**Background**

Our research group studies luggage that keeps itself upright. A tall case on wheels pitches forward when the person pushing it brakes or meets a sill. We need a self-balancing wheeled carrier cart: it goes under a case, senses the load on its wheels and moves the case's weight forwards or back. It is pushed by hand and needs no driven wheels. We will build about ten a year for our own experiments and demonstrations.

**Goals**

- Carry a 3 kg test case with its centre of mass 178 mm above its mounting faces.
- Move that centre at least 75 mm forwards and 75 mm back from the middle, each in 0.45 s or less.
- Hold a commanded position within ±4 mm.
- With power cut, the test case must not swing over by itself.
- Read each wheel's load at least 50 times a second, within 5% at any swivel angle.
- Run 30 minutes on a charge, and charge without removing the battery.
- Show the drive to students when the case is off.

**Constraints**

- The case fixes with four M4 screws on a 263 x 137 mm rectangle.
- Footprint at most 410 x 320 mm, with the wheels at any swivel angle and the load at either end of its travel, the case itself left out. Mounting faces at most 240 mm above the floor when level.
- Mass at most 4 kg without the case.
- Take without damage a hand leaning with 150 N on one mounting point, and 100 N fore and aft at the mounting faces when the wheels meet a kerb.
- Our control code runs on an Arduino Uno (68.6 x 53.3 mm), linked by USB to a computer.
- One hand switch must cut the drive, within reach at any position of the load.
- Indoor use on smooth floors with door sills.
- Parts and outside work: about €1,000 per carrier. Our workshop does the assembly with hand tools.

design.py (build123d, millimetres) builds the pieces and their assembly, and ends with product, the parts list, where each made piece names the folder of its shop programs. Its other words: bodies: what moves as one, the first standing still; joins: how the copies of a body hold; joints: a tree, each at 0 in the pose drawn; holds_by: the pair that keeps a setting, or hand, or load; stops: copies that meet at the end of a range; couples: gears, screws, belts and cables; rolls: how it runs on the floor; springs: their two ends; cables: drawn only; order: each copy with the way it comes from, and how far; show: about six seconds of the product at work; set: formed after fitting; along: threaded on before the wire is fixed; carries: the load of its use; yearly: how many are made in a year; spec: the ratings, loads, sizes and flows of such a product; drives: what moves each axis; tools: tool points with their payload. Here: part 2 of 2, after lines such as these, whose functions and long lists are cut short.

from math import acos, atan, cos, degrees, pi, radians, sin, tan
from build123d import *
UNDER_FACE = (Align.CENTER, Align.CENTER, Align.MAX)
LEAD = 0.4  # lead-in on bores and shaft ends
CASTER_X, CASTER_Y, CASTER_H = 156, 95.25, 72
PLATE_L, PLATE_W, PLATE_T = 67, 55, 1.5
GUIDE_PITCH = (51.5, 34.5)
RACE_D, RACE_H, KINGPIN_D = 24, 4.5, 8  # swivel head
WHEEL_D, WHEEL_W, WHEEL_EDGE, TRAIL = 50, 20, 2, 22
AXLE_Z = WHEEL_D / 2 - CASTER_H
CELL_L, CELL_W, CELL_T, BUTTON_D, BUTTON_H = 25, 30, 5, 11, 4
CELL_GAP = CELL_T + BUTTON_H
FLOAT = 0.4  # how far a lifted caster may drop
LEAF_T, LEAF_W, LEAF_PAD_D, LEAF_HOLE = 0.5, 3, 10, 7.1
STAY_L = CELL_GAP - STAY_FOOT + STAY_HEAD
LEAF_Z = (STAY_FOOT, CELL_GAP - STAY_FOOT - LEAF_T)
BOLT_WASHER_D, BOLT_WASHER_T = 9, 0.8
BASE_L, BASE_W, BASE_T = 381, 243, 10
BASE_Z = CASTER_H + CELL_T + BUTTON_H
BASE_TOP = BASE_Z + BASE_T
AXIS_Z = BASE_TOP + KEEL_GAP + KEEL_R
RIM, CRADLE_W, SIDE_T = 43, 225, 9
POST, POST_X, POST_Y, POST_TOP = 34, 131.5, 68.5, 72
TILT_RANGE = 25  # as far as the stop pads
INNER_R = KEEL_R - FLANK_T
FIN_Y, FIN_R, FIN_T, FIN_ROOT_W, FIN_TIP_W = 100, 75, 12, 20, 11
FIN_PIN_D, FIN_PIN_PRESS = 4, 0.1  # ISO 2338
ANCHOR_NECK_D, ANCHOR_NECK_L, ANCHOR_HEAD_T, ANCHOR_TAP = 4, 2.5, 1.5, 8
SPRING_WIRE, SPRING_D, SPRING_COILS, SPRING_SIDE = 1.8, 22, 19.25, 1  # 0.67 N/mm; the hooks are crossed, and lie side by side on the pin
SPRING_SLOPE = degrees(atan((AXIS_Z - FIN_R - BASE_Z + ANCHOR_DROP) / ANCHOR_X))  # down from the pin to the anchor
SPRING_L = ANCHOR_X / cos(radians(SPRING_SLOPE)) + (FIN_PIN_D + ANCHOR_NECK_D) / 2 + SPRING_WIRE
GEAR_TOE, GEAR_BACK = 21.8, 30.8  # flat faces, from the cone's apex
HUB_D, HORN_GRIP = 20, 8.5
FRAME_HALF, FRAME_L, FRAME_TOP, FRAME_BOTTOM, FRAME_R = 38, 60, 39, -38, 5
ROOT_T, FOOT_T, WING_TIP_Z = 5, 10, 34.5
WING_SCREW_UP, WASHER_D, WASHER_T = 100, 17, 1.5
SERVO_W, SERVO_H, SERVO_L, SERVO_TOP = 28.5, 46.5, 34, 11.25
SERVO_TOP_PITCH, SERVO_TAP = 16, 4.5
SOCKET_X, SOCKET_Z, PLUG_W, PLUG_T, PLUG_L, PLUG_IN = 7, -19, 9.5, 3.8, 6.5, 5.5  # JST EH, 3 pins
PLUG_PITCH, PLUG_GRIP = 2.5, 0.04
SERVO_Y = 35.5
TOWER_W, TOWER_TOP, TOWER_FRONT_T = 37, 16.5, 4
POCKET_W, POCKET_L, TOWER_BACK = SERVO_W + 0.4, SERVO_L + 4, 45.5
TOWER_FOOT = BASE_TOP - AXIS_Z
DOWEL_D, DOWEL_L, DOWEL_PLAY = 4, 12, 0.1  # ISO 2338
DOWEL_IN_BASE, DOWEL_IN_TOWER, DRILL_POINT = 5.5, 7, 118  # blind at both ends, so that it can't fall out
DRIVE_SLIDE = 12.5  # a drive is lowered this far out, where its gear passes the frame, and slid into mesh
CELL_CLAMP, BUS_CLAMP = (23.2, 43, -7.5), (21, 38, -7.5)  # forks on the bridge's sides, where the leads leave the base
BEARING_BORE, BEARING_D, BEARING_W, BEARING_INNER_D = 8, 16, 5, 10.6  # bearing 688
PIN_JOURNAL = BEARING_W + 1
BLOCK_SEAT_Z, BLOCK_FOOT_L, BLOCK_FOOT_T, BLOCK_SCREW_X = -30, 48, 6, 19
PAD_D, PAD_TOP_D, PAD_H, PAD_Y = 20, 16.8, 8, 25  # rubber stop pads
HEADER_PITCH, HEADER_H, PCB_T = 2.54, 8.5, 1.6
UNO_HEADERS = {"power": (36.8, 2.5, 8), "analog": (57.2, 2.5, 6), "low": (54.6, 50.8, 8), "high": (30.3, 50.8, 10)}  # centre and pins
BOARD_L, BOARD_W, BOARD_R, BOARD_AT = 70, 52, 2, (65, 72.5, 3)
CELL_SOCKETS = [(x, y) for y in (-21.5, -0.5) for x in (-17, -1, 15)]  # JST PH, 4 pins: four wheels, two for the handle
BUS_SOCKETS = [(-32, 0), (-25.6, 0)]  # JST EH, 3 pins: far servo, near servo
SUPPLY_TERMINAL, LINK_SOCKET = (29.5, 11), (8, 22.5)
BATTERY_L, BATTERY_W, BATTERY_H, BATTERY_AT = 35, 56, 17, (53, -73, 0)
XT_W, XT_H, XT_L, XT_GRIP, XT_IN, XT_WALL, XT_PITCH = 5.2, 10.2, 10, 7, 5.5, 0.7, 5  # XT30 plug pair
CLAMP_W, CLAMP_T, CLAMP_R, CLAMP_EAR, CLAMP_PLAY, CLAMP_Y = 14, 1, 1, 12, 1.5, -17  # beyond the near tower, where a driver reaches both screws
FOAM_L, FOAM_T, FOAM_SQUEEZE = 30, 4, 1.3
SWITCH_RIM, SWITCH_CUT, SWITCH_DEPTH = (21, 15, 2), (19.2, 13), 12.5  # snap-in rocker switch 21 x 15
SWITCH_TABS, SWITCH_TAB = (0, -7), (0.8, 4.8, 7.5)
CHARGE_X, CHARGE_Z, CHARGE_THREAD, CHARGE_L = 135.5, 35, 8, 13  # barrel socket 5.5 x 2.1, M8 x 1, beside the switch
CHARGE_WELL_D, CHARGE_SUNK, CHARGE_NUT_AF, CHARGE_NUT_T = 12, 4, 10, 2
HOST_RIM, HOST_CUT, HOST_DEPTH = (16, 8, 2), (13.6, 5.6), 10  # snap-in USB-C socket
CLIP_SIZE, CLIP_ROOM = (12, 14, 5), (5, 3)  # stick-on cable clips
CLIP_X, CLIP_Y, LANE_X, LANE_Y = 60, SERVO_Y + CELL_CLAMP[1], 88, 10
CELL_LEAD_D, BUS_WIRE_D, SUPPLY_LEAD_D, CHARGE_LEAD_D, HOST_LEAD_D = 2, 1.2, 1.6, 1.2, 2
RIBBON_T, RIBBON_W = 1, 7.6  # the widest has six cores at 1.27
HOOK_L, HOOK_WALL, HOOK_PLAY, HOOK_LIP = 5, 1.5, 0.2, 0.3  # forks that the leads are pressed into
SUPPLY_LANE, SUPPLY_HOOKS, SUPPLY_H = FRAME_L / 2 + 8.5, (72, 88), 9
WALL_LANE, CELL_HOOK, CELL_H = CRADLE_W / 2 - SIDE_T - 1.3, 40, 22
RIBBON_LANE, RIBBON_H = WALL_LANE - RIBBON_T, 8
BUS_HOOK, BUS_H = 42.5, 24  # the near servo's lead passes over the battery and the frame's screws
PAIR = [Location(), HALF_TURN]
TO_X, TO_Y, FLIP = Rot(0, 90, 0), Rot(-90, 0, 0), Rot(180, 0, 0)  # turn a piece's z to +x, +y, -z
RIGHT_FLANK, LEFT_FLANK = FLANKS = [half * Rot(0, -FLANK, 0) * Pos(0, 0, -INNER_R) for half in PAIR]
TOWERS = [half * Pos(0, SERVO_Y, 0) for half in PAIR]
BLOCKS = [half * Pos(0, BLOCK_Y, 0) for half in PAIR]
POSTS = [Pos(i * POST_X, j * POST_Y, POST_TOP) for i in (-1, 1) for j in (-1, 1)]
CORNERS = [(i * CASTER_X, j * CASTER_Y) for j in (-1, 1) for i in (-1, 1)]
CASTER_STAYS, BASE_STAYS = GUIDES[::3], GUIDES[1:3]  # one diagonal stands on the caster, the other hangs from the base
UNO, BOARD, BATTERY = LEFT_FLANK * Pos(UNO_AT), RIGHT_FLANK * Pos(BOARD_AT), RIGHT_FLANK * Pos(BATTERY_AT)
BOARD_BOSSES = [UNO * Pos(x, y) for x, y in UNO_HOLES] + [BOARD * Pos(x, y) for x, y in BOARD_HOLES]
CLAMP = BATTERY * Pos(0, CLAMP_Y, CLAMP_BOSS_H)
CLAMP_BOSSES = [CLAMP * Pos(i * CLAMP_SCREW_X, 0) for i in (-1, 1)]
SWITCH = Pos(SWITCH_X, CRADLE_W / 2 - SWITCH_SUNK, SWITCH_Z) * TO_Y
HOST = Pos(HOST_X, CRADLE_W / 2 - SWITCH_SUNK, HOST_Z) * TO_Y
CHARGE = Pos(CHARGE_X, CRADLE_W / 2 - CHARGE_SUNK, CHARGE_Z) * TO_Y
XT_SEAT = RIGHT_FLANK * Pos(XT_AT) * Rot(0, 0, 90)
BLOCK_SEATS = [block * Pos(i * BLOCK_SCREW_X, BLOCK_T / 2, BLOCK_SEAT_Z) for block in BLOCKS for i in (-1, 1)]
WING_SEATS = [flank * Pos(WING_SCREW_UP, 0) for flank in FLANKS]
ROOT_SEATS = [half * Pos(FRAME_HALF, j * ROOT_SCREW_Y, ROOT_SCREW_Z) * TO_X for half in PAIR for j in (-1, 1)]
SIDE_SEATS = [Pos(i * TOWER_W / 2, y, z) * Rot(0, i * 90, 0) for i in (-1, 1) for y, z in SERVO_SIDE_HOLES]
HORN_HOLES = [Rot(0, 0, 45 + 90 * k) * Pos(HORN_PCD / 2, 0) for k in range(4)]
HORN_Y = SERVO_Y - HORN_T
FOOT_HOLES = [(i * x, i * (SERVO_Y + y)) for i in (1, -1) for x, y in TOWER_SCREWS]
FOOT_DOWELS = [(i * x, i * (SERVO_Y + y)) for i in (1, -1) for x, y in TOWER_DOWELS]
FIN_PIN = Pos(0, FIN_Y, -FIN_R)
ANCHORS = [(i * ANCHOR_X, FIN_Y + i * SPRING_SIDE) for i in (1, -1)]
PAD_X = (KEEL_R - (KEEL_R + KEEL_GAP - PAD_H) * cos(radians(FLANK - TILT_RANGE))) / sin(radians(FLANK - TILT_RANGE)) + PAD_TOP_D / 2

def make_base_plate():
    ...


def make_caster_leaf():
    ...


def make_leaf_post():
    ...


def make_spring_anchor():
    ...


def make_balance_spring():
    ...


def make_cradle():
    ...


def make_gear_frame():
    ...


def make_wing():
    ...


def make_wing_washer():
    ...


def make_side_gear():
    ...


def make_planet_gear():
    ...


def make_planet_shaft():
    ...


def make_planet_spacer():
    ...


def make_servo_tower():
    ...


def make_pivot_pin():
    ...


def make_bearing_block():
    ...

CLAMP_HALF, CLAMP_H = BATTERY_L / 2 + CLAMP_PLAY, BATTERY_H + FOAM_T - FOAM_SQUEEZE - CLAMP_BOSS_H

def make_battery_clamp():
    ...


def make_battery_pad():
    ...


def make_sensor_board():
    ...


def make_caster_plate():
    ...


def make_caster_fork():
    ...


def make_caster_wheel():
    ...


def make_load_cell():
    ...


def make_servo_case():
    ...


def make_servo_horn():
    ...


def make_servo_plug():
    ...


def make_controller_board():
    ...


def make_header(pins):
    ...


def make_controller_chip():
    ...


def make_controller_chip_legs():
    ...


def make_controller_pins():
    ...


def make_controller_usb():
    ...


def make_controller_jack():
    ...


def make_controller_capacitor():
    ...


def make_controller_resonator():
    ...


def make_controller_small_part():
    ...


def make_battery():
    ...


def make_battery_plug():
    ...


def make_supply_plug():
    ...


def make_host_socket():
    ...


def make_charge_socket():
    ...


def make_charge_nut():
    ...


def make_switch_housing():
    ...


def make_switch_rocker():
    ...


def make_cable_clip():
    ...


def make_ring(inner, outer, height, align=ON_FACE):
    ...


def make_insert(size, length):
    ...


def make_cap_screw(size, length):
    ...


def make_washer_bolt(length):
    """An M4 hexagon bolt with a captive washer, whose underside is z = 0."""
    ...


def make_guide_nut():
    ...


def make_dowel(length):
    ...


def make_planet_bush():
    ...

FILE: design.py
def make_stop_pad():
    with BuildPart() as pad:
        Cone(PAD_TOP_D / 2, PAD_D / 2, PAD_H, align=UNDER_FACE)
    return pad.part


AXIS = Pos(0, 0, AXIS_Z)
CASTERS = [Pos(x, y, CASTER_H) for x, y in CORNERS]
STANDING, HANGING = ([caster * Pos(x, y) for caster in CASTERS for x, y in stays] for stays in (CASTER_STAYS, BASE_STAYS))
SPRINGS = [AXIS * FIN_PIN * half * Rot(0, SPRING_SLOPE, 0) * Pos(-(FIN_PIN_D + SPRING_WIRE) / 2, SPRING_SIDE) * TO_X for half in PAIR]
DOWEL_Z = BASE_TOP - DOWEL_IN_BASE - (DOWEL_PLAY / 2 + LEAD) / tan(radians(DRILL_POINT / 2))
SIDE_GEARS = [AXIS * half * TO_Y for half in PAIR]
PLANETS = [AXIS * half * TO_X for half in PAIR]
PLUGS = [AXIS * tower * Pos(side * SOCKET_X, SERVO_L - PLUG_IN, SOCKET_Z) for tower, side in zip(TOWERS, (1, -1))]
CLIPS = [Pos(i * CLIP_X, CLIP_Y, BASE_Z) for i in (-1, 1)] + [Pos(i * LANE_X, LANE_Y, BASE_Z) * Rot(0, 0, 90) for i in (-1, 1)]
UNO_TOP = AXIS * UNO * Pos(0, 0, PCB_T)
UNO_CHIP = UNO_TOP * Pos(46.4, 16.4)

if __name__ == "__main__":
    caster_plate, caster_fork, caster_wheel, load_cell = make_caster_plate(), make_caster_fork(), make_caster_wheel(), make_load_cell()
    leaf, leaf_post, guide_bolt, post_bolt, nut = make_caster_leaf(), make_leaf_post(), make_washer_bolt(25), make_washer_bolt(16), make_guide_nut()
    spring, anchor, dowel, pad, clip = make_balance_spring(), make_spring_anchor(), make_dowel(DOWEL_L), make_stop_pad(), make_cable_clip()
    tower, servo, horn, plug, side_gear = make_servo_tower(), make_servo_case(), make_servo_horn(), make_servo_plug(), make_side_gear()
    pin, block, planet, bush, wing, wing_washer = make_pivot_pin(), make_bearing_block(), make_planet_gear(), make_planet_bush(), make_wing(), make_wing_washer()
    inner_ring, outer_ring = make_ring(BEARING_BORE, BEARING_INNER_D, BEARING_W), make_ring(BEARING_INNER_D + 0.1, BEARING_D, BEARING_W)
    long_insert, short_insert, m3_insert, board_insert = make_insert(4, 8), make_insert(4, 5), make_insert(3, 4), make_insert(2.5, 4)
    tower_screw, wing_screw, block_screw, root_screw = make_cap_screw(4, 20), make_cap_screw(4, 16), make_cap_screw(4, 12), make_cap_screw(3, 10)
    clamp_screw, servo_screw, board_screw, horn_screw = make_cap_screw(3, 5), make_cap_screw(2.5, 8), make_cap_screw(2.5, 6), make_cap_screw(2, 12)
    tower_washer, header, legs, can, small_part = make_ring(4.3, 12, 1), make_header(8), make_controller_chip_legs(), make_controller_capacitor(), make_controller_small_part()
    assembly = Compound(children=[
        Pos(0, 0, BASE_Z) * make_base_plate(),  # Base plate-1
        *[Pos(i * PAD_X, PAD_Y, BASE_TOP) * FLIP * pad for i in (1, -1)],  # Stop pad
        *[place * clip for place in CLIPS],  # Cable clip
        *[place * caster_plate for place in CASTERS],  # Caster plate
        *[place * caster_fork for place in CASTERS],  # Caster fork
        *[place * Pos(TRAIL, 0, AXLE_Z) * TO_Y * caster_wheel for place in CASTERS],  # Caster wheel
        *[place * load_cell for place in CASTERS],  # Load cell
        *[place * Pos(0, 0, z) * leaf for place in CASTERS for z in LEAF_Z],  # Caster leaf
        *[place * leaf_post for place in STANDING],  # Leaf post
        *[place * Pos(0, 0, CELL_GAP) * FLIP * leaf_post for place in HANGING],  # Leaf post
        *[place * Pos(0, 0, CELL_GAP + BASE_T + FLOAT) * guide_bolt for place in STANDING],  # Guide bolt
        *[place * Pos(0, 0, -PLATE_T) * FLIP * nut for place in STANDING],  # Guide nut
        *[place * Pos(0, 0, CELL_GAP + BASE_T) * post_bolt for place in HANGING],  # Post bolt
        *[Pos(x, y, BASE_TOP) * post_bolt for x, y in ANCHORS],  # Post bolt
        *[Pos(x, y, BASE_Z) * FLIP * anchor for x, y in ANCHORS],  # Spring anchor
        *[place * spring for place in SPRINGS],  # Balance spring
        AXIS * FIN_PIN * Pos(0, -FIN_T / 2) * TO_Y * make_dowel(FIN_T),  # Spring pin-1
        *[AXIS * place * tower for place in TOWERS],  # Servo tower
        *[Pos(x, y, AXIS_Z + TOWER_FOOT) * FLIP * long_insert for x, y in FOOT_HOLES],  # Tower insert
        *[Pos(x, y, DOWEL_Z) * dowel for x, y in FOOT_DOWELS],  # Tower dowel
        *[Pos(x, y, BASE_Z) * FLIP * tower_washer for x, y in FOOT_HOLES],  # Tower washer
        *[Pos(x, y, BASE_Z - 1) * FLIP * tower_screw for x, y in FOOT_HOLES],  # Tower screw
        *[AXIS * place * servo for place in TOWERS],  # Servo case
        *[place * Pos(0, 0, HORN_Y) * horn for place in SIDE_GEARS],  # Servo horn
        *[AXIS * place * seat * servo_screw for place in TOWERS for seat in SIDE_SEATS],  # Servo screw
        *[place * plug for place in PLUGS],  # Servo plug
        *[place * side_gear for place in SIDE_GEARS],  # Side gear
        *[place * hole * Pos(0, 0, HORN_Y - HORN_GRIP) * FLIP * horn_screw for place in SIDE_GEARS for hole in HORN_HOLES],  # Horn screw
        *[AXIS * place * Pos(0, TOWER_BACK) * TO_Y * pin for place in TOWERS],  # Pivot pin
        *[AXIS * place * TO_Y * inner_ring for place in BLOCKS],  # Bearing inner ring
        *[AXIS * place * TO_Y * outer_ring for place in BLOCKS],  # Bearing outer ring
        *[AXIS * place * block for place in BLOCKS],  # Bearing block
        *[AXIS * seat * short_insert for seat in BLOCK_SEATS],  # Block insert
        *[AXIS * seat * Pos(0, 0, BLOCK_FOOT_T) * block_screw for seat in BLOCK_SEATS],  # Block screw
        AXIS * make_gear_frame(),  # Gear frame-1
        *[place * planet for place in PLANETS],  # Planet gear
        *[place * Pos(0, 0, GEAR_BACK) * bush for place in PLANETS],  # Planet bush
        PLANETS[0] * make_planet_shaft(),  # Planet shaft-1
        PLANETS[0] * make_planet_spacer(),  # Planet spacer-1
        *[AXIS * seat * m3_insert for seat in ROOT_SEATS],  # Frame insert
        *[AXIS * half * wing for half in PAIR],  # Wing
        *[AXIS * seat * Pos(0, 0, ROOT_T) * root_screw for seat in ROOT_SEATS],  # Root screw
        *[AXIS * seat * Pos(0, 0, FOOT_T) * wing_washer for seat in WING_SEATS],  # Wing washer
        *[AXIS * seat * Pos(0, 0, FOOT_T + WASHER_T) * wing_screw for seat in WING_SEATS],  # Wing screw
        *[AXIS * seat * short_insert for seat in WING_SEATS],  # Wing insert
        AXIS * make_cradle(),  # Cradle-1
        *[AXIS * seat * long_insert for seat in POSTS],  # Post insert
        AXIS * BOARD * make_sensor_board(),  # Sensor board-1
        AXIS * UNO * make_controller_board(),  # Controller board-1
        *[UNO_TOP * Pos(UNO_HEADERS[row][:2]) * header for row in ("power", "low")],  # Controller header
        UNO_TOP * Pos(UNO_HEADERS["analog"][:2]) * make_header(UNO_HEADERS["analog"][2]),  # Controller short header-1
        UNO_TOP * Pos(UNO_HEADERS["high"][:2]) * make_header(UNO_HEADERS["high"][2]),  # Controller long header-1
        UNO_CHIP * make_controller_chip(),  # Controller chip-1
        *[UNO_CHIP * Pos(0, j * 3.7, 3) * legs for j in (-1, 1)],  # Controller chip legs
        UNO_TOP * Pos(65, 27.9) * make_controller_pins(),  # Controller pins-1
        UNO_TOP * Pos(1.7, 38.3) * make_controller_usb(),  # Controller USB socket-1
        UNO_TOP * Pos(4.8, 7.8) * make_controller_jack(),  # Controller jack-1
        *[UNO_TOP * Pos(x, 9) * can for x in (17.5, 24.5)],  # Controller capacitor
        UNO_TOP * Pos(41.5, 26.5) * make_controller_resonator(),  # Controller resonator-1
        *[UNO_TOP * Pos(58.5, y) * small_part for y in (29.5, 35, 38)],  # Controller small part
        *[AXIS * seat * board_insert for seat in BOARD_BOSSES],  # Board insert
        *[AXIS * seat * Pos(0, 0, PCB_T) * board_screw for seat in BOARD_BOSSES],  # Board screw
        AXIS * BATTERY * make_battery(),  # Battery-1
        AXIS * XT_SEAT * make_battery_plug(),  # Battery plug-1
        AXIS * XT_SEAT * make_supply_plug(),  # Supply plug-1
        AXIS * CLAMP * make_battery_clamp(),  # Battery clamp-1
        AXIS * CLAMP * Pos(0, 0, CLAMP_H - FOAM_T) * make_battery_pad(),  # Battery pad-1
        *[AXIS * seat * m3_insert for seat in CLAMP_BOSSES],  # Clamp insert
        *[AXIS * seat * Pos(0, 0, CLAMP_T) * clamp_screw for seat in CLAMP_BOSSES],  # Clamp screw
        AXIS * SWITCH * make_switch_housing(),  # Switch housing-1
        AXIS * SWITCH * Pos(0, 0, 1) * Rot(0, 10, 0) * make_switch_rocker(),  # Switch rocker-1
        AXIS * CHARGE * make_charge_socket(),  # Charge socket-1
        AXIS * CHARGE * Pos(0, 0, CHARGE_SUNK - SIDE_T) * make_charge_nut(),  # Charge socket nut-1
        AXIS * HOST * make_host_socket(),  # Host socket-1
    ])


def copies(piece, first, last=None):
    """Names of copies: copies("Wing", 2) gives 1 and 2, copies("Wing", 3, 4) gives 3 and 4."""
    return [f"{piece}-{k}" for k in (range(first, last + 1) if last else range(1, first + 1))]


def at(place, *point):
    return [round(v, 3) for v in (place * Pos(*point)).position]


def way(place, *vector):
    return [round(v, 5) for v in ((place * Pos(*vector)).position - place.position).normalized()]


def put(names, direction, travel):
    return {"put": [names] if isinstance(names, str) else names, "from": direction, "travel": travel}


def made(folder, material, finish):
    return {"folder": folder, "material": material, "finish": finish}


def unit(name, material, finish, grams, **more):
    return {"bought": name, "material": material, "finish": finish, "grams": grams, **more}


def tapped(size, pitch, place, depth):
    return {"male": False, "d": size, "pitch": pitch, "from": at(place, 0, 0, 0), "to": at(place, 0, 0, -depth)}


def washer_bolt(length, grams):
    thread = {**tapped(4, 0.7, Location(), length - BOLT_WASHER_T), "male": True}
    return unit(f"hexagon bolt M4 x {length} with captive washer 9 x 0.8, ISO 10644", "steel", "zinc steel", grams, threads=[thread])


CASTER = "swivel castor, top plate 67 x 55, 50 x 20 rubber, 40 kg"
SERVO = "bus servo Dynamixel XL430-W250, 11.1 V 1.4 A, 258.5:1 gearbox, 1.4 N m, 12-bit absolute encoder"
CONTROLLER = "Arduino Uno R3 controller module, 7 to 12 V, 0.5 W"
ROCKER = "latching snap-in rocker switch KCD1, on-off, 10 A"
SERVO_RATED, SERVO_STALL, SERVO_SPEED, MESH = 0.28, 1.4, 342, 0.9  # at 11.1 V; a fifth of stall lasts; a rolling mesh passes nine tenths
CASE_H = 250
CORNER_NAMES = ["near left", "near right", "far left", "far right"]
CONTROLLER_PARTS = ["Controller board-1", *copies("Controller header", 2), "Controller short header-1", "Controller long header-1", "Controller chip-1",
                    *copies("Controller chip legs", 2), "Controller pins-1", "Controller USB socket-1", "Controller jack-1",
                    *copies("Controller capacitor", 2), "Controller resonator-1", *copies("Controller small part", 3)]
UP, DOWN, UP_Y, CENTRE = [0, 0, 1], [0, 0, -1], [0, 1, 0], [0, 0, AXIS_Z]
OFF_RIGHT, OFF_LEFT = (way(flank, 0, 0, 1) for flank in FLANKS)


def drive_steps(k, out):
    """One servo with its tower and side gear; out is the sign of y on its side."""
    screws = copies("Servo screw", 4 * k - 3, 4 * k)
    return {"group": f"drive {k}", "steps": [
        {"put": [f"Servo tower-{k}"]},
        put(copies("Tower insert", 4 * k - 3, 4 * k), DOWN, 15),
        put(f"Pivot pin-{k}", [0, out, 0], 15),
        {"put": [f"Servo case-{k}", f"Servo horn-{k}"], "path": [[0, out * 3.75, 0], [0, 0, 60]]},
        put(screws[:2], [-out, 0, 0], 15),
        put(screws[2:], [out, 0, 0], 15),
        put(f"Servo plug-{k}", [0, out, 0], 25),  # its lead's other end stays free until the drive is in the cradle
        put(f"Side gear-{k}", [0, -out, 0], 15),
        put(copies("Horn screw", 4 * k - 3, 4 * k), [0, -out, 0], 25),
    ]}


def caster_steps(k):
    """One flexure is riveted up and hung under the base, and its caster is put on the guide bolts."""
    two = lambda piece, after=0: copies(piece, after + 2 * k - 1, after + 2 * k)
    return [
        {"group": f"flexure {k}", "steps": [{"put": [two("Caster leaf")[0]]}, put(two("Leaf post") + two("Leaf post", 8), UP, 15), put(two("Caster leaf")[1], UP, 15)]},
        put(f"@flexure {k}", DOWN, 20),
        put(two("Post bolt"), UP, 30),
        put(two("Guide bolt"), UP, 35),  # screwed through the posts and down onto a feeler gauge, whatever the sheet's thickness; the nuts then lock them
        {"group": f"caster {k}", "steps": [{"put": [f"Caster plate-{k}", f"Caster fork-{k}", f"Caster wheel-{k}"]}, put(f"Load cell-{k}", UP, 20)]},
        put(f"@caster {k}", DOWN, 30),
        put(two("Guide nut"), DOWN, 75),
    ]


def pair(group, holder, parts, direction):
    return {"group": group, "steps": [{"put": [holder]}, put(parts, direction, 20)]}


def cable(d, finish, *points):
    """points: (body, place, point, heading), the last two in that place's frame."""
    return {"d": d, "finish": finish, "through": [[body, at(place, *point), way(place, *heading)] for body, place, point, heading in points]}


FLOOR, SLOPE, BOARD_TOP = Location(), AXIS * RIGHT_FLANK, AXIS * BOARD * Pos(0, 0, PCB_T)
CLIP_Z = BASE_Z - CLIP_SIZE[2] / 2


def through_fork(body, place, point, heading):
    """Where a lead enters and leaves a fork."""
    return [(body, place, tuple(Vector(point) + Vector(heading) * end * HOOK_L / 2), heading) for end in (-1, 1)]


def cell_lead(k):
    """From a load cell along the base's underside, up to the far tower's fork, and in a slack loop to the fork on the far wall and on to its socket."""
    (x, y), mount = CORNERS[k], f"{CORNER_NAMES[k]} mount"
    side, near, level = (1 if x > 0 else -1), y < 0, (1, 2, 0, 3)[k]
    lane, riser = CLIP_Y + (-1.2 if near else 1.2), CELL_CLAMP[0] + (level - 1.5) * CELL_LEAD_D
    socket_x, socket_y = CELL_SOCKETS[(3, 1, 2, 0)[k]]
    height, sag = CELL_H + (1.5 - level) * CELL_LEAD_D, 10 if near else 7
    start = [(mount, CASTERS[k], (-side * CELL_L / 2, 0, CELL_T / 2), (-side, 0, 0)), (mount, CASTERS[k], (-side * (GUIDE_PITCH[0] / 2 + 2), 0, CELL_GAP / 2), (-side, 0.4, 0) if near else (-side, -0.7, 0))]
    if near:
        start += [("base", FLOOR, (side * LANE_X, -60, CLIP_Z), UP_Y), ("base", FLOOR, (side * LANE_X, 50, CLIP_Z), UP_Y)]
    return cable(CELL_LEAD_D, "light grey plastic", *start,
                 ("base", FLOOR, (side * (CLIP_X + 7), lane, CLIP_Z), (-side, 0, 0)),
                 ("base", FLOOR, (side * (CLIP_X - 7), lane, CLIP_Z), (-side, 0, 0)),
                 ("base", FLOOR, (riser + side * 8, lane, BASE_Z - sag), (-side, 0, 0)),
                 ("base", FLOOR, (riser, CLIP_Y, BASE_Z + 8 - sag), UP),
                 *through_fork("base", AXIS, (riser, CLIP_Y, CELL_CLAMP[2]), UP),
                 ("base", AXIS, (riser, CLIP_Y + 9, 7), UP_Y),
                 ("cradle", SLOPE, (CELL_HOOK - 12, WALL_LANE - 3, height + 5), (0.7, 0.5, -0.7)),
                 *through_fork("cradle", SLOPE, (CELL_HOOK, WALL_LANE, height), (1, 0, 0)),
                 ("cradle", BOARD_TOP, (socket_x + (2, 1, 2, 4)[level], socket_y + 8, 17.5), (-0.2, -1, 0)),
                 ("cradle", BOARD_TOP, (socket_x, socket_y, 9), DOWN),
                 ("cradle", BOARD_TOP, (socket_x, socket_y, 0), DOWN))


def bus_wire(k, core):
    """Ground, 11.1 V or data, from a servo through its tower's fork and in a slack arch to its own socket on the board."""
    side, pin, step = (1, -1)[k], PLUG_PITCH * core, BUS_WIRE_D * core
    (x, y), fork_y = BUS_SOCKETS[k], side * (SERVO_Y + BUS_CLAMP[1])
    if k == 0:
        arch = [("base", AXIS, (BUS_CLAMP[0] + 9, fork_y - pin / 2, 10 - step), (1, 0, 0))]
    else:
        arch = [("base", AXIS, (BUS_CLAMP[0] + 10, fork_y + 1, 12 - step), (1, 0.4, 0)),
                *through_fork("cradle", SLOPE, (BUS_HOOK, -SUPPLY_LANE, BUS_H - step), UP_Y),
                ("cradle", SLOPE, (BUS_HOOK, FRAME_L / 2, BUS_H - step), UP_Y),
                ("cradle", BOARD_TOP, (x, y - pin - 8, 17 - step), UP_Y)]
    return cable(BUS_WIRE_D, "black plastic",
                 ("base", PLUGS[k], (side * pin, PLUG_L, 0), UP_Y),
                 ("base", PLUGS[k], (side * (pin + 5), PLUG_L + 5 - step / 2, -step), (side, 0, 0)),
                 *through_fork("base", AXIS, (BUS_CLAMP[0] + step, fork_y, BUS_CLAMP[2]), UP),
                 *arch,
                 ("cradle", BOARD_TOP, (x, y - pin, 9), DOWN),
                 ("cradle", BOARD_TOP, (x, y - pin, 0), DOWN))


def terminal(pole):
    """The mouth of the board's terminal; pole is -1 for plus and 1 for minus."""
    return "cradle", BOARD_TOP, (BOARD_L / 2 - 0.5, SUPPLY_TERMINAL[1] + 2.5 * pole, 3), (-1, 0, 0)


def supply_lead(finish, pole, *end):
    """From the supply plug through the right wing's opening to the board's upper end."""
    lane, low, high, (near, far) = SUPPLY_LANE, SUPPLY_H + pole * SUPPLY_LEAD_D / 2, 16 + pole, SUPPLY_HOOKS
    return cable(SUPPLY_LEAD_D, finish,
                 ("cradle", AXIS * XT_SEAT, (XT_L, 0, pole * XT_PITCH / 2), (1, 0, 0)),
                 ("cradle", SLOPE, (near + 4, -lane, low), (-1, 0, 0)),
                 ("cradle", SLOPE, (near - 3, -lane, low), (-1, 0, 0)),
                 ("cradle", SLOPE, (56, -lane, high - 1), (-1, 0, 0.2)),
                 ("cradle", SLOPE, (48, -FRAME_L / 2, high), UP_Y),
                 ("cradle", SLOPE, (48, FRAME_L / 2, high), UP_Y),
                 ("cradle", SLOPE, (56, lane, high - 1), (1, 0, -0.2)),
                 ("cradle", SLOPE, (far - 4, lane, low), (1, 0, 0)),
                 ("cradle", SLOPE, (far + 7, lane, low), (1, 0, 0)),
                 ("cradle", SLOPE, (107, lane + 12, low - 2), UP_Y),
                 *end)


def pack_lead(finish, pole):
    """The pack's own lead to its plug."""
    return cable(SUPPLY_LEAD_D, finish,
                 ("cradle", AXIS * BATTERY, (BATTERY_L / 2, CLAMP_Y + CLAMP_W / 2 + 3, BATTERY_H / 2 + pole * XT_PITCH / 2), (1, 0, 0)),
                 ("cradle", AXIS * XT_SEAT, (-XT_GRIP - 8, 7, 1.5 + pole * XT_PITCH / 2), (0, -1, 0)),
                 ("cradle", AXIS * XT_SEAT, (-XT_GRIP, 0, pole * XT_PITCH / 2), (1, 0, 0)))


def switch_tab(k, heading):
    return "cradle", AXIS * SWITCH, (SWITCH_TABS[k], SWITCH_TAB[1] / 2, -SWITCH_DEPTH - 5), heading


def charge_lead(finish, pole, *end):
    """From the charging socket's pin (-1) or sleeve (1)."""
    return cable(CHARGE_LEAD_D, finish, ("cradle", AXIS * CHARGE, (0, 2 * pole, -CHARGE_L), DOWN), *end)


def host_lead():
    """From the host socket along the far wall and under the controller, to the pins of its own USB socket."""
    return cable(HOST_LEAD_D, "white plastic",
                 ("cradle", AXIS * HOST, (0, 0, -HOST_DEPTH), DOWN),
                 ("cradle", AXIS * HOST, (7, 5, -HOST_DEPTH - 8), (1, 1, 0)),
                 ("cradle", AXIS * LEFT_FLANK, (104, -RIBBON_LANE, 1.2), (-1, 0, 0)),
                 ("cradle", AXIS * LEFT_FLANK, (42, -RIBBON_LANE, 1.2), (-1, 0, 0)),
                 ("cradle", AXIS * UNO, (6, 5, -1.3), UP_Y),
                 ("cradle", AXIS * UNO, (6, 38.3, -HOST_LEAD_D / 2), UP_Y))

def ribbon(pin, row, *over):
    """Flat cable from the socket strip, on edge along the far wall, to one of the controller's headers."""
    x, y = LINK_SOCKET[0] + pin * HEADER_PITCH, LINK_SOCKET[1]
    wall = RIBBON_LANE + RIBBON_T * (("power", "analog", "low").index(row) - 1)
    return cable(RIBBON_T, "grey plastic",
                 ("cradle", BOARD_TOP, (x, y, 0), UP),
                 ("cradle", BOARD_TOP, (x, y, HEADER_H), UP),
                 ("cradle", SLOPE, (BOARD_AT[0] + x - 5.5, wall - 2, 17), (-1, 0.5, -0.1)),
                 ("cradle", SLOPE, (CELL_HOOK + 2, wall, RIBBON_H + 2), (-1, 0, -0.1)),
                 ("cradle", SLOPE, (20, wall, RIBBON_H), (-1, 0, 0)),
                 ("cradle", AXIS, (0, wall, RIBBON_H - INNER_R), (-1, 0, 0)),
                 ("cradle", AXIS * LEFT_FLANK, (20, -wall, RIBBON_H), (1, 0, 0)),
                 *[("cradle", UNO_TOP, point, heading) for point, heading in over],
                 ("cradle", UNO_TOP, (*UNO_HEADERS[row][:2], HEADER_H), DOWN))


product = {
    "name": "Self-balancing luggage module",
    "yearly": 10,
    "pieces": {
        "Base plate": made("base_plate", "acrylic", "clear"),
        "Caster leaf": made("caster_leaf", "spring steel", "blackened steel"),
        "Leaf post": {**made("leaf_post", "stainless steel 304", "stainless steel"), "set": True, "threads": [tapped(4, 0.7, FLIP, STAY_L)]},
        "Balance spring": made("balance_spring", "spring steel", "blackened steel"),
        "Spring anchor": {**made("spring_anchor", "stainless steel 303", "stainless steel"), "threads": [tapped(4, 0.7, FLIP, ANCHOR_TAP)]},
        "Cradle": made("cradle", "PA12", "white plastic"),
        "Gear frame": made("gear_frame", "PETG", "clear #4fb0d0 plastic"),
        "Wing": made("wing", "PETG", "clear #4fb0d0 plastic"),
        "Wing washer": made("wing_washer", "acetal (POM)", "white plastic"),
        "Servo tower": made("servo_tower", "PETG", "clear"),
        "Side gear": made("side_gear", "PA12", "#8a8b8d plastic"),
        "Planet gear": made("planet_gear", "PA12", "#8a8b8d plastic"),
        "Planet shaft": made("planet_shaft", "stainless steel 303", "stainless steel"),
        "Planet spacer": made("planet_spacer", "aluminium 6061-T6", "aluminium"),
        "Pivot pin": made("pivot_pin", "stainless steel 303", "stainless steel"),
        "Bearing block": made("bearing_block", "aluminium 6061-T6", "aluminium"),
        "Battery clamp": made("battery_clamp", "aluminium 5052-H32", "aluminium"),
        "Battery pad": made("battery_pad", "foam", "black foam"),
        "Sensor board": made("sensor_board", "FR4", "green plastic"),
        "Caster plate": unit(CASTER, "steel", "dark grey paint", 52),
        "Caster fork": unit(CASTER, "steel", "dark grey paint", 80),
        "Caster wheel": unit(CASTER, "rubber", "black rubber", 33),
        "Load cell": unit("button load cell 50 kg, 25 x 30, crowned button, 1 kilohm full bridge, 5 V, four-wire lead", "stainless steel", "grey paint", 18),
        "Servo case": unit(SERVO, "pa6, glass-filled", "#2a2b2d plastic", 54,
                           threads=[tapped(2.5, 0.45, seat * Pos(0, 0, (SERVO_W - TOWER_W) / 2), SERVO_TAP) for seat in SIDE_SEATS]),
        "Servo horn": unit(SERVO, "pa6, glass-filled", "black plastic", 3, threads=[tapped(2, 0.4, hole * FLIP, SERVO_TAP - 0.5) for hole in HORN_HOLES]),
        "Servo plug": unit("JST EHR-3 keyed plug, 3 A", "pa66", "white plastic", 0.3),
        "Controller board": unit(CONTROLLER, "FR4", "#163a66 plastic", 12.3),
        "Controller header": unit(CONTROLLER, "pbt", "black plastic", 0.7),
        "Controller short header": unit(CONTROLLER, "pbt", "black plastic", 0.5),
        "Controller long header": unit(CONTROLLER, "pbt", "black plastic", 0.9),
        "Controller chip": unit(CONTROLLER, "epoxy", "black plastic", 3),
        "Controller chip legs": unit(CONTROLLER, "copper", "zinc steel", 0.2),
        "Controller pins": unit(CONTROLLER, "brass", "zinc steel", 0.4),
        "Controller USB socket": unit(CONTROLLER, "steel", "zinc steel", 3.5),
        "Controller jack": unit(CONTROLLER, "pbt", "black plastic", 1.5),
        "Controller capacitor": unit(CONTROLLER, "aluminium", "aluminium", 0.3),
        "Controller resonator": unit(CONTROLLER, "ceramic", "#c9b27c plastic", 0.02),
        "Controller small part": unit(CONTROLLER, "ceramic", "light grey plastic", 0.01),
        "Battery": unit("lithium polymer battery pack 3S 11.1 V 1000 mAh 10 A, with protection and balancing board, thermistor and leads", "lithium polymer", "#30343a plastic", 70),
        "Battery plug": unit("XT30U-F keyed plug, 15 A", "pa66", "yellow plastic", 1),
        "Supply plug": unit("XT30U-M keyed plug, 15 A", "pa66", "yellow plastic", 1),
        "Switch housing": unit(ROCKER, "pa66", "black plastic", 3),
        "Switch rocker": unit(ROCKER, "pa66", "black plastic", 1),
        "Charge socket": {"bought": "JACK 5.5x2.1"},
        "Charge socket nut": unit("panel nut M8 x 1, 10 across flats, 2 thick", "brass", "nickel", 0.6, threads=[tapped(CHARGE_THREAD, 1, Location(), CHARGE_NUT_T)]),
        "Host socket": unit("snap-in panel USB-C socket with four-wire lead, 5 V 3 A", "pc", "black plastic", 2),
        "Cable clip": unit("self-adhesive cable clip 12 x 14", "pa66", "clear", 0.6),
        "Planet bush": unit("flanged plain bush 8 x 10 x 10, flange 15, plastic", "filled pa6 with solid lubricant", "dark grey plastic", 0.55),
        "Tower washer": unit("large or penny washer ISO7093 M4, 12 x 1, zinc steel", "steel", "zinc steel", 0.8),
        "Guide bolt": washer_bolt(25, 3),
        "Post bolt": washer_bolt(16, 2.4),
        "Bearing inner ring": {"bought": "BEARING 688"},
        "Bearing outer ring": {"bought": "BEARING 688"},
        "Stop pad": {"bought": "FOOT 20x8"},
        "Guide nut": {"bought": "ISO4035 M4"},
        "Spring pin": {"bought": "ISO2338 4x12"},
        "Tower dowel": {"bought": "ISO2338 4x12"},
        "Tower screw": {"bought": "ISO4762 M4x20"},
        "Wing screw": {"bought": "ISO4762 M4x16", "finish": "zinc steel"},
        "Block screw": {"bought": "ISO4762 M4x12"},
        "Root screw": {"bought": "ISO4762 M3x10"},
        "Clamp screw": {"bought": "ISO4762 M3x5"},
        "Servo screw": {"bought": "ISO4762 M2.5x8"},
        "Board screw": {"bought": "ISO4762 M2.5x6"},
        "Horn screw": {"bought": "ISO4762 M2x12"},
        "Tower insert": {"bought": "INSERT M4x8"},
        "Post insert": {"bought": "INSERT M4x8", "finish": "nickel"},
        "Block insert": {"bought": "INSERT M4x5"},
        "Wing insert": {"bought": "INSERT M4x5"},
        "Frame insert": {"bought": "INSERT M3x4"},
        "Clamp insert": {"bought": "INSERT M3x4"},
        "Board insert": {"bought": "INSERT M2.5x4"},
    },
    "bodies": {
        "base": ["Base plate-1"],
        "cradle": ["Cradle-1", "Gear frame-1", "Planet shaft-1", "Planet spacer-1", "Sensor board-1", "Battery-1", "Battery plug-1", "Supply plug-1", "Battery clamp-1", "Battery pad-1", "Switch housing-1", *CONTROLLER_PARTS,
                   "Spring pin-1", "Charge socket-1", "Charge socket nut-1", "Host socket-1",
                   *[name for piece in ("Wing", "Wing washer", "Wing screw", "Wing insert", "Bearing block", "Bearing outer ring", "Clamp insert", "Clamp screw") for name in copies(piece, 2)],
                   *[name for piece in ("Post insert", "Block insert", "Block screw", "Frame insert", "Root screw") for name in copies(piece, 4)],
                   *copies("Board insert", 8), *copies("Board screw", 8)],
        "far gear": ["Side gear-1", "Servo horn-1", *copies("Horn screw", 4)],
        "near gear": ["Side gear-2", "Servo horn-2", *copies("Horn screw", 5, 8)],
        "right planet": ["Planet gear-1", "Planet bush-1"],
        "left planet": ["Planet gear-2", "Planet bush-2"],
        "rocker": ["Switch rocker-1"],
        **{f"{name} mount": [f"Caster plate-{k}", f"Load cell-{k}", *[c for piece in ("Leaf post", "Guide bolt", "Guide nut") for c in copies(piece, 2 * k - 1, 2 * k)]] for k, name in enumerate(CORNER_NAMES, 1)},
        **{f"{name} fork": [f"Caster fork-{k}"] for k, name in enumerate(CORNER_NAMES, 1)},
        **{f"{name} tyre": [f"Caster wheel-{k}"] for k, name in enumerate(CORNER_NAMES, 1)},
    },
    # Pads, clips and the foam are self-adhesive. Every screw and nut is set with a thread-locker made for plastics
    "joins": [
        *[[name, "Base plate-1", "glue"] for name in copies("Stop pad", 2) + copies("Cable clip", 4)],
        *[[f"Load cell-{k}", f"Caster plate-{k}", "glue"] for k in (1, 2, 3, 4)],
        *[[name, f"Servo tower-{k}", "press"] for k in (1, 2) for name in (f"Pivot pin-{k}", *copies("Tower insert", 4 * k - 3, 4 * k))],
        *[[f"{a}-{k}", f"{b}-{k}", "press"] for k in (1, 2) for a, b in (("Bearing outer ring", "Bearing block"), ("Planet bush", "Planet gear"), ("Servo plug", "Servo case"))],
        *[[post, leaf, "stake"] for k in (1, 2, 3, 4) for leaf in copies("Caster leaf", 2 * k - 1, 2 * k) for post in copies("Leaf post", 2 * k + 7, 2 * k + 8)],  # the casters' posts are riveted to the leaves too, and move with the float
        *[[name, "Gear frame-1", "press"] for name in copies("Frame insert", 4)],
        *[[name, "Cradle-1", "press"] for piece, count in (("Post insert", 4), ("Block insert", 4), ("Wing insert", 2), ("Clamp insert", 2), ("Board insert", 8)) for name in copies(piece, count)],
        ["Battery plug-1", "Supply plug-1", "press"],
        ["Supply plug-1", "Cradle-1", "snap"],
        ["Battery pad-1", "Battery clamp-1", "glue"],
        ["Switch housing-1", "Cradle-1", "snap"],
        ["Host socket-1", "Cradle-1", "snap"],
        ["Spring pin-1", "Cradle-1", "press"],
    ],
    "joints": [
        {"name": "tilt", "type": "hinge", "on": "base", "moves": "cradle", "at": CENTRE, "axis": [0, 1, 0], "range": [-TILT_RANGE, TILT_RANGE]},
        {"name": "far side gear", "type": "hinge", "on": "cradle", "moves": "far gear", "at": at(SIDE_GEARS[0], 0, 0, SERVO_Y), "axis": [0, 1, 0]},
        {"name": "near side gear", "type": "hinge", "on": "cradle", "moves": "near gear", "at": at(SIDE_GEARS[1], 0, 0, SERVO_Y), "axis": [0, 1, 0]},
        {"name": "planet spin", "type": "hinge", "on": "cradle", "moves": "right planet", "at": at(PLANETS[0], 0, 0, GEAR_BACK), "axis": [1, 0, 0]},
        {"name": "left planet spin", "type": "hinge", "on": "cradle", "moves": "left planet", "at": at(PLANETS[1], 0, 0, GEAR_BACK), "axis": [-1, 0, 0]},
        {"name": "power switch", "type": "hinge", "on": "cradle", "moves": "rocker", "at": at(AXIS * SWITCH, 0, 0, 1), "axis": way(SWITCH, 0, 1, 0), "range": [-20, 0], "holds_by": ["Switch rocker-1", "Switch housing-1"]},
        # The leaves take the moment of the wheel's trail and drag as push and pull along their bars, without rubbing. Upright they are 23 N/mm, a hundredth of the cell's path,
        # so the cell reads the wheel's load at any swivel angle. From about 20 N of drag at a wheel, the guide bolts' washers and the posts' free ends bear and spare them
        *[joint for k, (name, place) in enumerate(zip(CORNER_NAMES, CASTERS), 1) for joint in (
            {"name": f"{name} float", "type": "slide", "on": "base", "moves": f"{name} mount", "at": at(place, 0, 0, 0), "axis": UP, "range": [-FLOAT, 0], "holds_by": "load"},
            {"name": f"{name} swivel", "type": "hinge", "on": f"{name} mount", "moves": f"{name} fork", "at": at(place, 0, 0, -PLATE_T - RACE_H), "axis": UP},
            {"name": f"{name} wheel", "type": "hinge", "on": f"{name} fork", "moves": f"{name} tyre", "at": at(place, TRAIL, 0, AXLE_Z), "axis": [0, 1, 0]})],
    ],
    "stops": [
        {"joint": "tilt", "at": TILT_RANGE, "between": ["Cradle-1", "Stop pad-1"]},
        {"joint": "tilt", "at": -TILT_RANGE, "between": ["Cradle-1", "Stop pad-2"]},
        *[stop for k, name in enumerate(CORNER_NAMES, 1) for stop in (
            {"joint": f"{name} float", "at": 0, "between": [f"Load cell-{k}", "Base plate-1"]},
            {"joint": f"{name} float", "at": -FLOAT, "between": [f"Guide bolt-{2 * k}", "Base plate-1"]})],
    ],
    "couples": [
        {"follows": "far side gear", "drive": "planet spin", "ratio": -1, "between": ["Side gear-1", "Planet gear-1"]},
        {"follows": "near side gear", "drive": "planet spin", "ratio": 1, "between": ["Side gear-2", "Planet gear-1"]},
        {"follows": "left planet spin", "drive": "far side gear", "ratio": -1, "between": ["Planet gear-2", "Side gear-1"]},
    ],
    # Together the balance springs give 7.7 N m a radian, 3.0 N m at full tilt. The rated case and the cradle lean with 7.5 and 3.2, so they stand level without current.
    # An upright cabin case, its centre 347 over the axis, leaves 1.4 N m at full tilt. For loads under half the rated moment the springs are unhooked
    "springs": [
        *[{"copy": f"Balance spring-{k}", "from": ["cradle", at(place, 0, 0, 0)], "to": ["base", at(place, 0, 0, SPRING_L)]} for k, place in enumerate(SPRINGS, 1)],
        *[{"copy": leaf, "from": ["base", at(place, *BASE_STAYS[0], z + LEAF_T / 2)], "to": [f"{name} mount", at(place, *CASTER_STAYS[0], z + LEAF_T / 2)]}
          for k, (name, place) in enumerate(zip(CORNER_NAMES, CASTERS), 1) for leaf, z in zip(copies("Caster leaf", 2 * k - 1, 2 * k), LEAF_Z)],
    ],
    # One working axis, two servos: the mean of their angles is the tilt, and their torques add through teeth that then don't roll.
    # With the rated case they hold 0.2 N m at most, within the lasting torque; the rest of the stall torque swings the case at 10 rad/s2.
    "drives": [
        {"joint": "tilt", "by": ["Servo case-1", "Servo horn-1"], "with": "planet spin", "rated": 2 * SERVO_RATED, "peak": 2 * SERVO_STALL, "speed": SERVO_SPEED},
        {"joint": "planet spin", "by": ["Servo case-2", "Servo horn-2"], "with": "tilt", "rated": 2 * SERVO_RATED * MESH, "peak": 2 * SERVO_STALL * MESH, "speed": SERVO_SPEED},
    ],
    "tools": [{"on": "Cradle-1", "at": [0, 0, AXIS_Z + CASE_H], "payload_kg": 3}],
    "rolls": {"along": [-1, 0, 0], "wheels": [[f"{name} wheel", f"Caster wheel-{k}"] for k, name in enumerate(CORNER_NAMES, 1)]},
    # The pack balances its cells and cuts off at short circuit, full charge and deep discharge. It stays in place: a 12.6 V, 1 A charger plugs into the far wall, ahead of the switch.
    # Rails: 11.1 V from the battery's plug through the latching rocker switch (the stop: it cuts both servos) to terminal J1 and the 5 A fuse, 3 A at stall;
    #   5 V, 0.1 A, from the sensor board's regulator for six HX711, the cells' bridges and the bus buffer; the controller takes 11.1 V, 0.05 A, at VIN.
    # Servos, each with its own driver and encoder, 1.4 A at stall: a three-wire bus lead from J2 to the far one, and from J10 through the right wing to the near one.
    # Load cells: four-wire leads to J4 to J7, one HX711 each at 80 samples a second; J8 and J9 wait for the handle's two bar cells.
    # Controller: three ribbons from J3: supply, behind a 0.2 A resettable fuse and a diode that keeps USB power off the servos' rail; the converters' six outputs to A0 to A5; clock and the bus's TX, RX and direction to D2 to D5.
    # Each ribbon plug is as long as its socket strip; at J3 and at the supply's header a blanked way keys it. No brakes, no fans.
    # Its own USB socket faces the far tower, so its four pins are led to the host socket in the far wall, for programming and for the computer that runs the policy.
    "cables": [
        *[cell_lead(k) for k in range(4)],
        *[bus_wire(k, core) for k in (0, 1) for core in (-1, 0, 1)],
        pack_lead("red plastic", -1),
        pack_lead("black plastic", 1),
        supply_lead("red plastic", -1, ("cradle", SLOPE, (106.5, 84, 4), (0.1, 1, 0)), switch_tab(0, (0, -1, 0))),
        cable(SUPPLY_LEAD_D, "red plastic", switch_tab(1, (0, 1, 0)), ("cradle", BOARD_TOP, (BOARD_L / 2 + 6, SUPPLY_TERMINAL[1] + 4, 4), (0, -1, -0.2)), terminal(-1)),
        supply_lead("black plastic", 1, ("cradle", BOARD_TOP, (BOARD_L / 2 + 7, SUPPLY_TERMINAL[1] - 5, 2), UP_Y), terminal(1)),
        charge_lead("red plastic", -1, ("cradle", AXIS * SWITCH, (SWITCH_TABS[0] + SWITCH_TAB[0] / 2, 0, -SWITCH_DEPTH - 5), (-1, 0, 0))),
        charge_lead("black plastic", 1, ("cradle", SLOPE, (127, 89, 4), (-1, 0, 0)), ("cradle", SLOPE, (109, 88.5, 8), (-1, -0.2, 0)), terminal(1)),
        host_lead(),
        ribbon(-6, "power", ((UNO_HEADERS["power"][0] - 6, -2, HEADER_H + 5), (1, 0.4, 0))),
        ribbon(-1, "analog", ((UNO_HEADERS["analog"][0] - 6, -2, HEADER_H + 5), (1, 0.2, 0))),
        ribbon(4, "low", ((12, -4, HEADER_H + 5), (1, 0.2, 0)), ((UNO_HEADERS["low"][0] - 4, UNO_HEADERS["low"][1] - 5, HEADER_H + 5), (1, 1, 0))),
    ],
    "order": [
        {"put": ["Base plate-1"]},
        put(copies("Stop pad", 2), UP, 20),
        put(copies("Cable clip", 4), DOWN, 20),
        put(copies("Spring anchor", 2), DOWN, 20),
        put(copies("Post bolt", 9, 10), UP, 30),
        *[step for k in (1, 2, 3, 4) for step in caster_steps(k)],
        put(copies("Tower dowel", 4), UP, 20),
        drive_steps(1, 1),
        drive_steps(2, -1),
        pair("planet 1", "Planet gear-1", "Planet bush-1", [1, 0, 0]),
        pair("planet 2", "Planet gear-2", "Planet bush-2", [-1, 0, 0]),
        pair("block 1", "Bearing block-1", ["Bearing inner ring-1", "Bearing outer ring-1"], [0, -1, 0]),
        pair("block 2", "Bearing block-2", ["Bearing inner ring-2", "Bearing outer ring-2"], [0, 1, 0]),
        {"group": "carrier", "steps": [
            {"put": ["Gear frame-1"]},
            put(copies("Frame insert", 2), [1, 0, 0], 15),
            put(copies("Frame insert", 3, 4), [-1, 0, 0], 15),
            {"group": "planets", "steps": [{"put": ["@planet 1"]}, put("Planet spacer-1", [-1, 0, 0], 20), put("@planet 2", [-1, 0, 0], 20)]},
            put("@planets", [0, -1, 0], 70),  # on a short mandrel, which the shaft pushes out
            put("Planet shaft-1", [1, 0, 0], 90),
            put("Wing-1", [1, 0, 0], 20),
            put(copies("Root screw", 2), [1, 0, 0], 120),
            put("Wing-2", [-1, 0, 0], 20),
            put(copies("Root screw", 3, 4), [-1, 0, 0], 120),
        ]},
        {"group": "upper body", "steps": [
            {"put": ["Cradle-1"]},
            put(copies("Post insert", 4) + copies("Block insert", 4), UP, 110),
            put(["Wing insert-1", *copies("Clamp insert", 2), *copies("Board insert", 5, 8)], OFF_RIGHT, 130),
            put(["Wing insert-2", *copies("Board insert", 4)], OFF_LEFT, 130),
            put("Spring pin-1", UP_Y, 25),
            put(["Switch housing-1", "Switch rocker-1"], UP_Y, 40),
            put(["Charge socket-1", "Host socket-1"], UP_Y, 30),
            {"put": ["Charge socket nut-1"], "path": [[0, -10, 0], [0, 0, 30]]},
            put(CONTROLLER_PARTS, OFF_LEFT, 130),
            put(copies("Board screw", 4), OFF_LEFT, 130),
            put("Sensor board-1", OFF_RIGHT, 130),
            put(copies("Board screw", 5, 8), OFF_RIGHT, 130),
            put("Battery-1", OFF_RIGHT, 130),
            pair("clamp", "Battery clamp-1", "Battery pad-1", [-v for v in OFF_RIGHT]),
            put("@clamp", OFF_RIGHT, 130),
            put(copies("Clamp screw", 2), OFF_RIGHT, 130),
            put("Supply plug-1", OFF_RIGHT, 100),
            {"put": ["Battery plug-1"], "path": [[0, -XT_IN - 2, 0], [100 * v for v in OFF_RIGHT]]},
            put("@carrier", UP, 120),
            put("Wing washer-1", OFF_RIGHT, 100),
            put("Wing screw-1", OFF_RIGHT, 100),
            put("Wing washer-2", OFF_LEFT, 100),
            put("Wing screw-2", OFF_LEFT, 100),
            *[step for k, out in ((1, 1), (2, -1)) for step in (
                {"put": [f"@drive {k}"], "path": [[0, out * DRIVE_SLIDE, 0], [0, 0, 130]]},
                {"put": [f"@block {k}"], "path": [[0, out * (PIN_JOURNAL + 0.5), 0], [0, 0, 110]]},
                put(copies("Block screw", 2 * k - 1, 2 * k), UP, 110))],
        ]},
        put("@upper body", UP, 50),  # the cells' leads are led up through the base and the far window first
        *[pair(f"tower screw {k}", f"Tower screw-{k}", f"Tower washer-{k}", UP) for k in range(1, 9)],
        put([f"@tower screw {k}" for k in range(1, 9)], DOWN, 110),  # then the block and root screws are eased, the four meshes are evened out, and they are tightened for good
        put("Balance spring-1", DOWN, 40),
        put("Balance spring-2", DOWN, 40),
    ],
    "show": [
        {"move": {"tilt": 20, "roll": 120}, "seconds": 1.5},
        {"move": {"tilt": -20, "roll": 260}, "seconds": 2},
        {"move": {"tilt": 0, "roll": 300}, "seconds": 1},
        {"move": {"planet spin": 120, **{f"{name} swivel": 60 for name in CORNER_NAMES}}, "seconds": 1},
        {"move": {"planet spin": 0, **{f"{name} swivel": 0 for name in CORNER_NAMES}}, "seconds": 1},
    ],
    "carries": [{"on": copies("Post insert", 4), "newtons": 30}],
    "spec": {"grams": 3300, "volts": 11.1, "watts": 32, "size": [None, None, AXIS_Z + POST_TOP],
             "loads": [{"joint": "tilt", "newton_metres": 2 * SERVO_STALL},
                       {"on": "Cradle-1", "newtons": 150, "way": DOWN, "at": [POST_X, POST_Y, AXIS_Z + POST_TOP]},  # a hand leans on one post
                       {"on": "Cradle-1", "newtons": 100, "way": [1, 0, 0], "at": [0, 0, AXIS_Z + POST_TOP]}]},  # the wheels meet a kerb
}
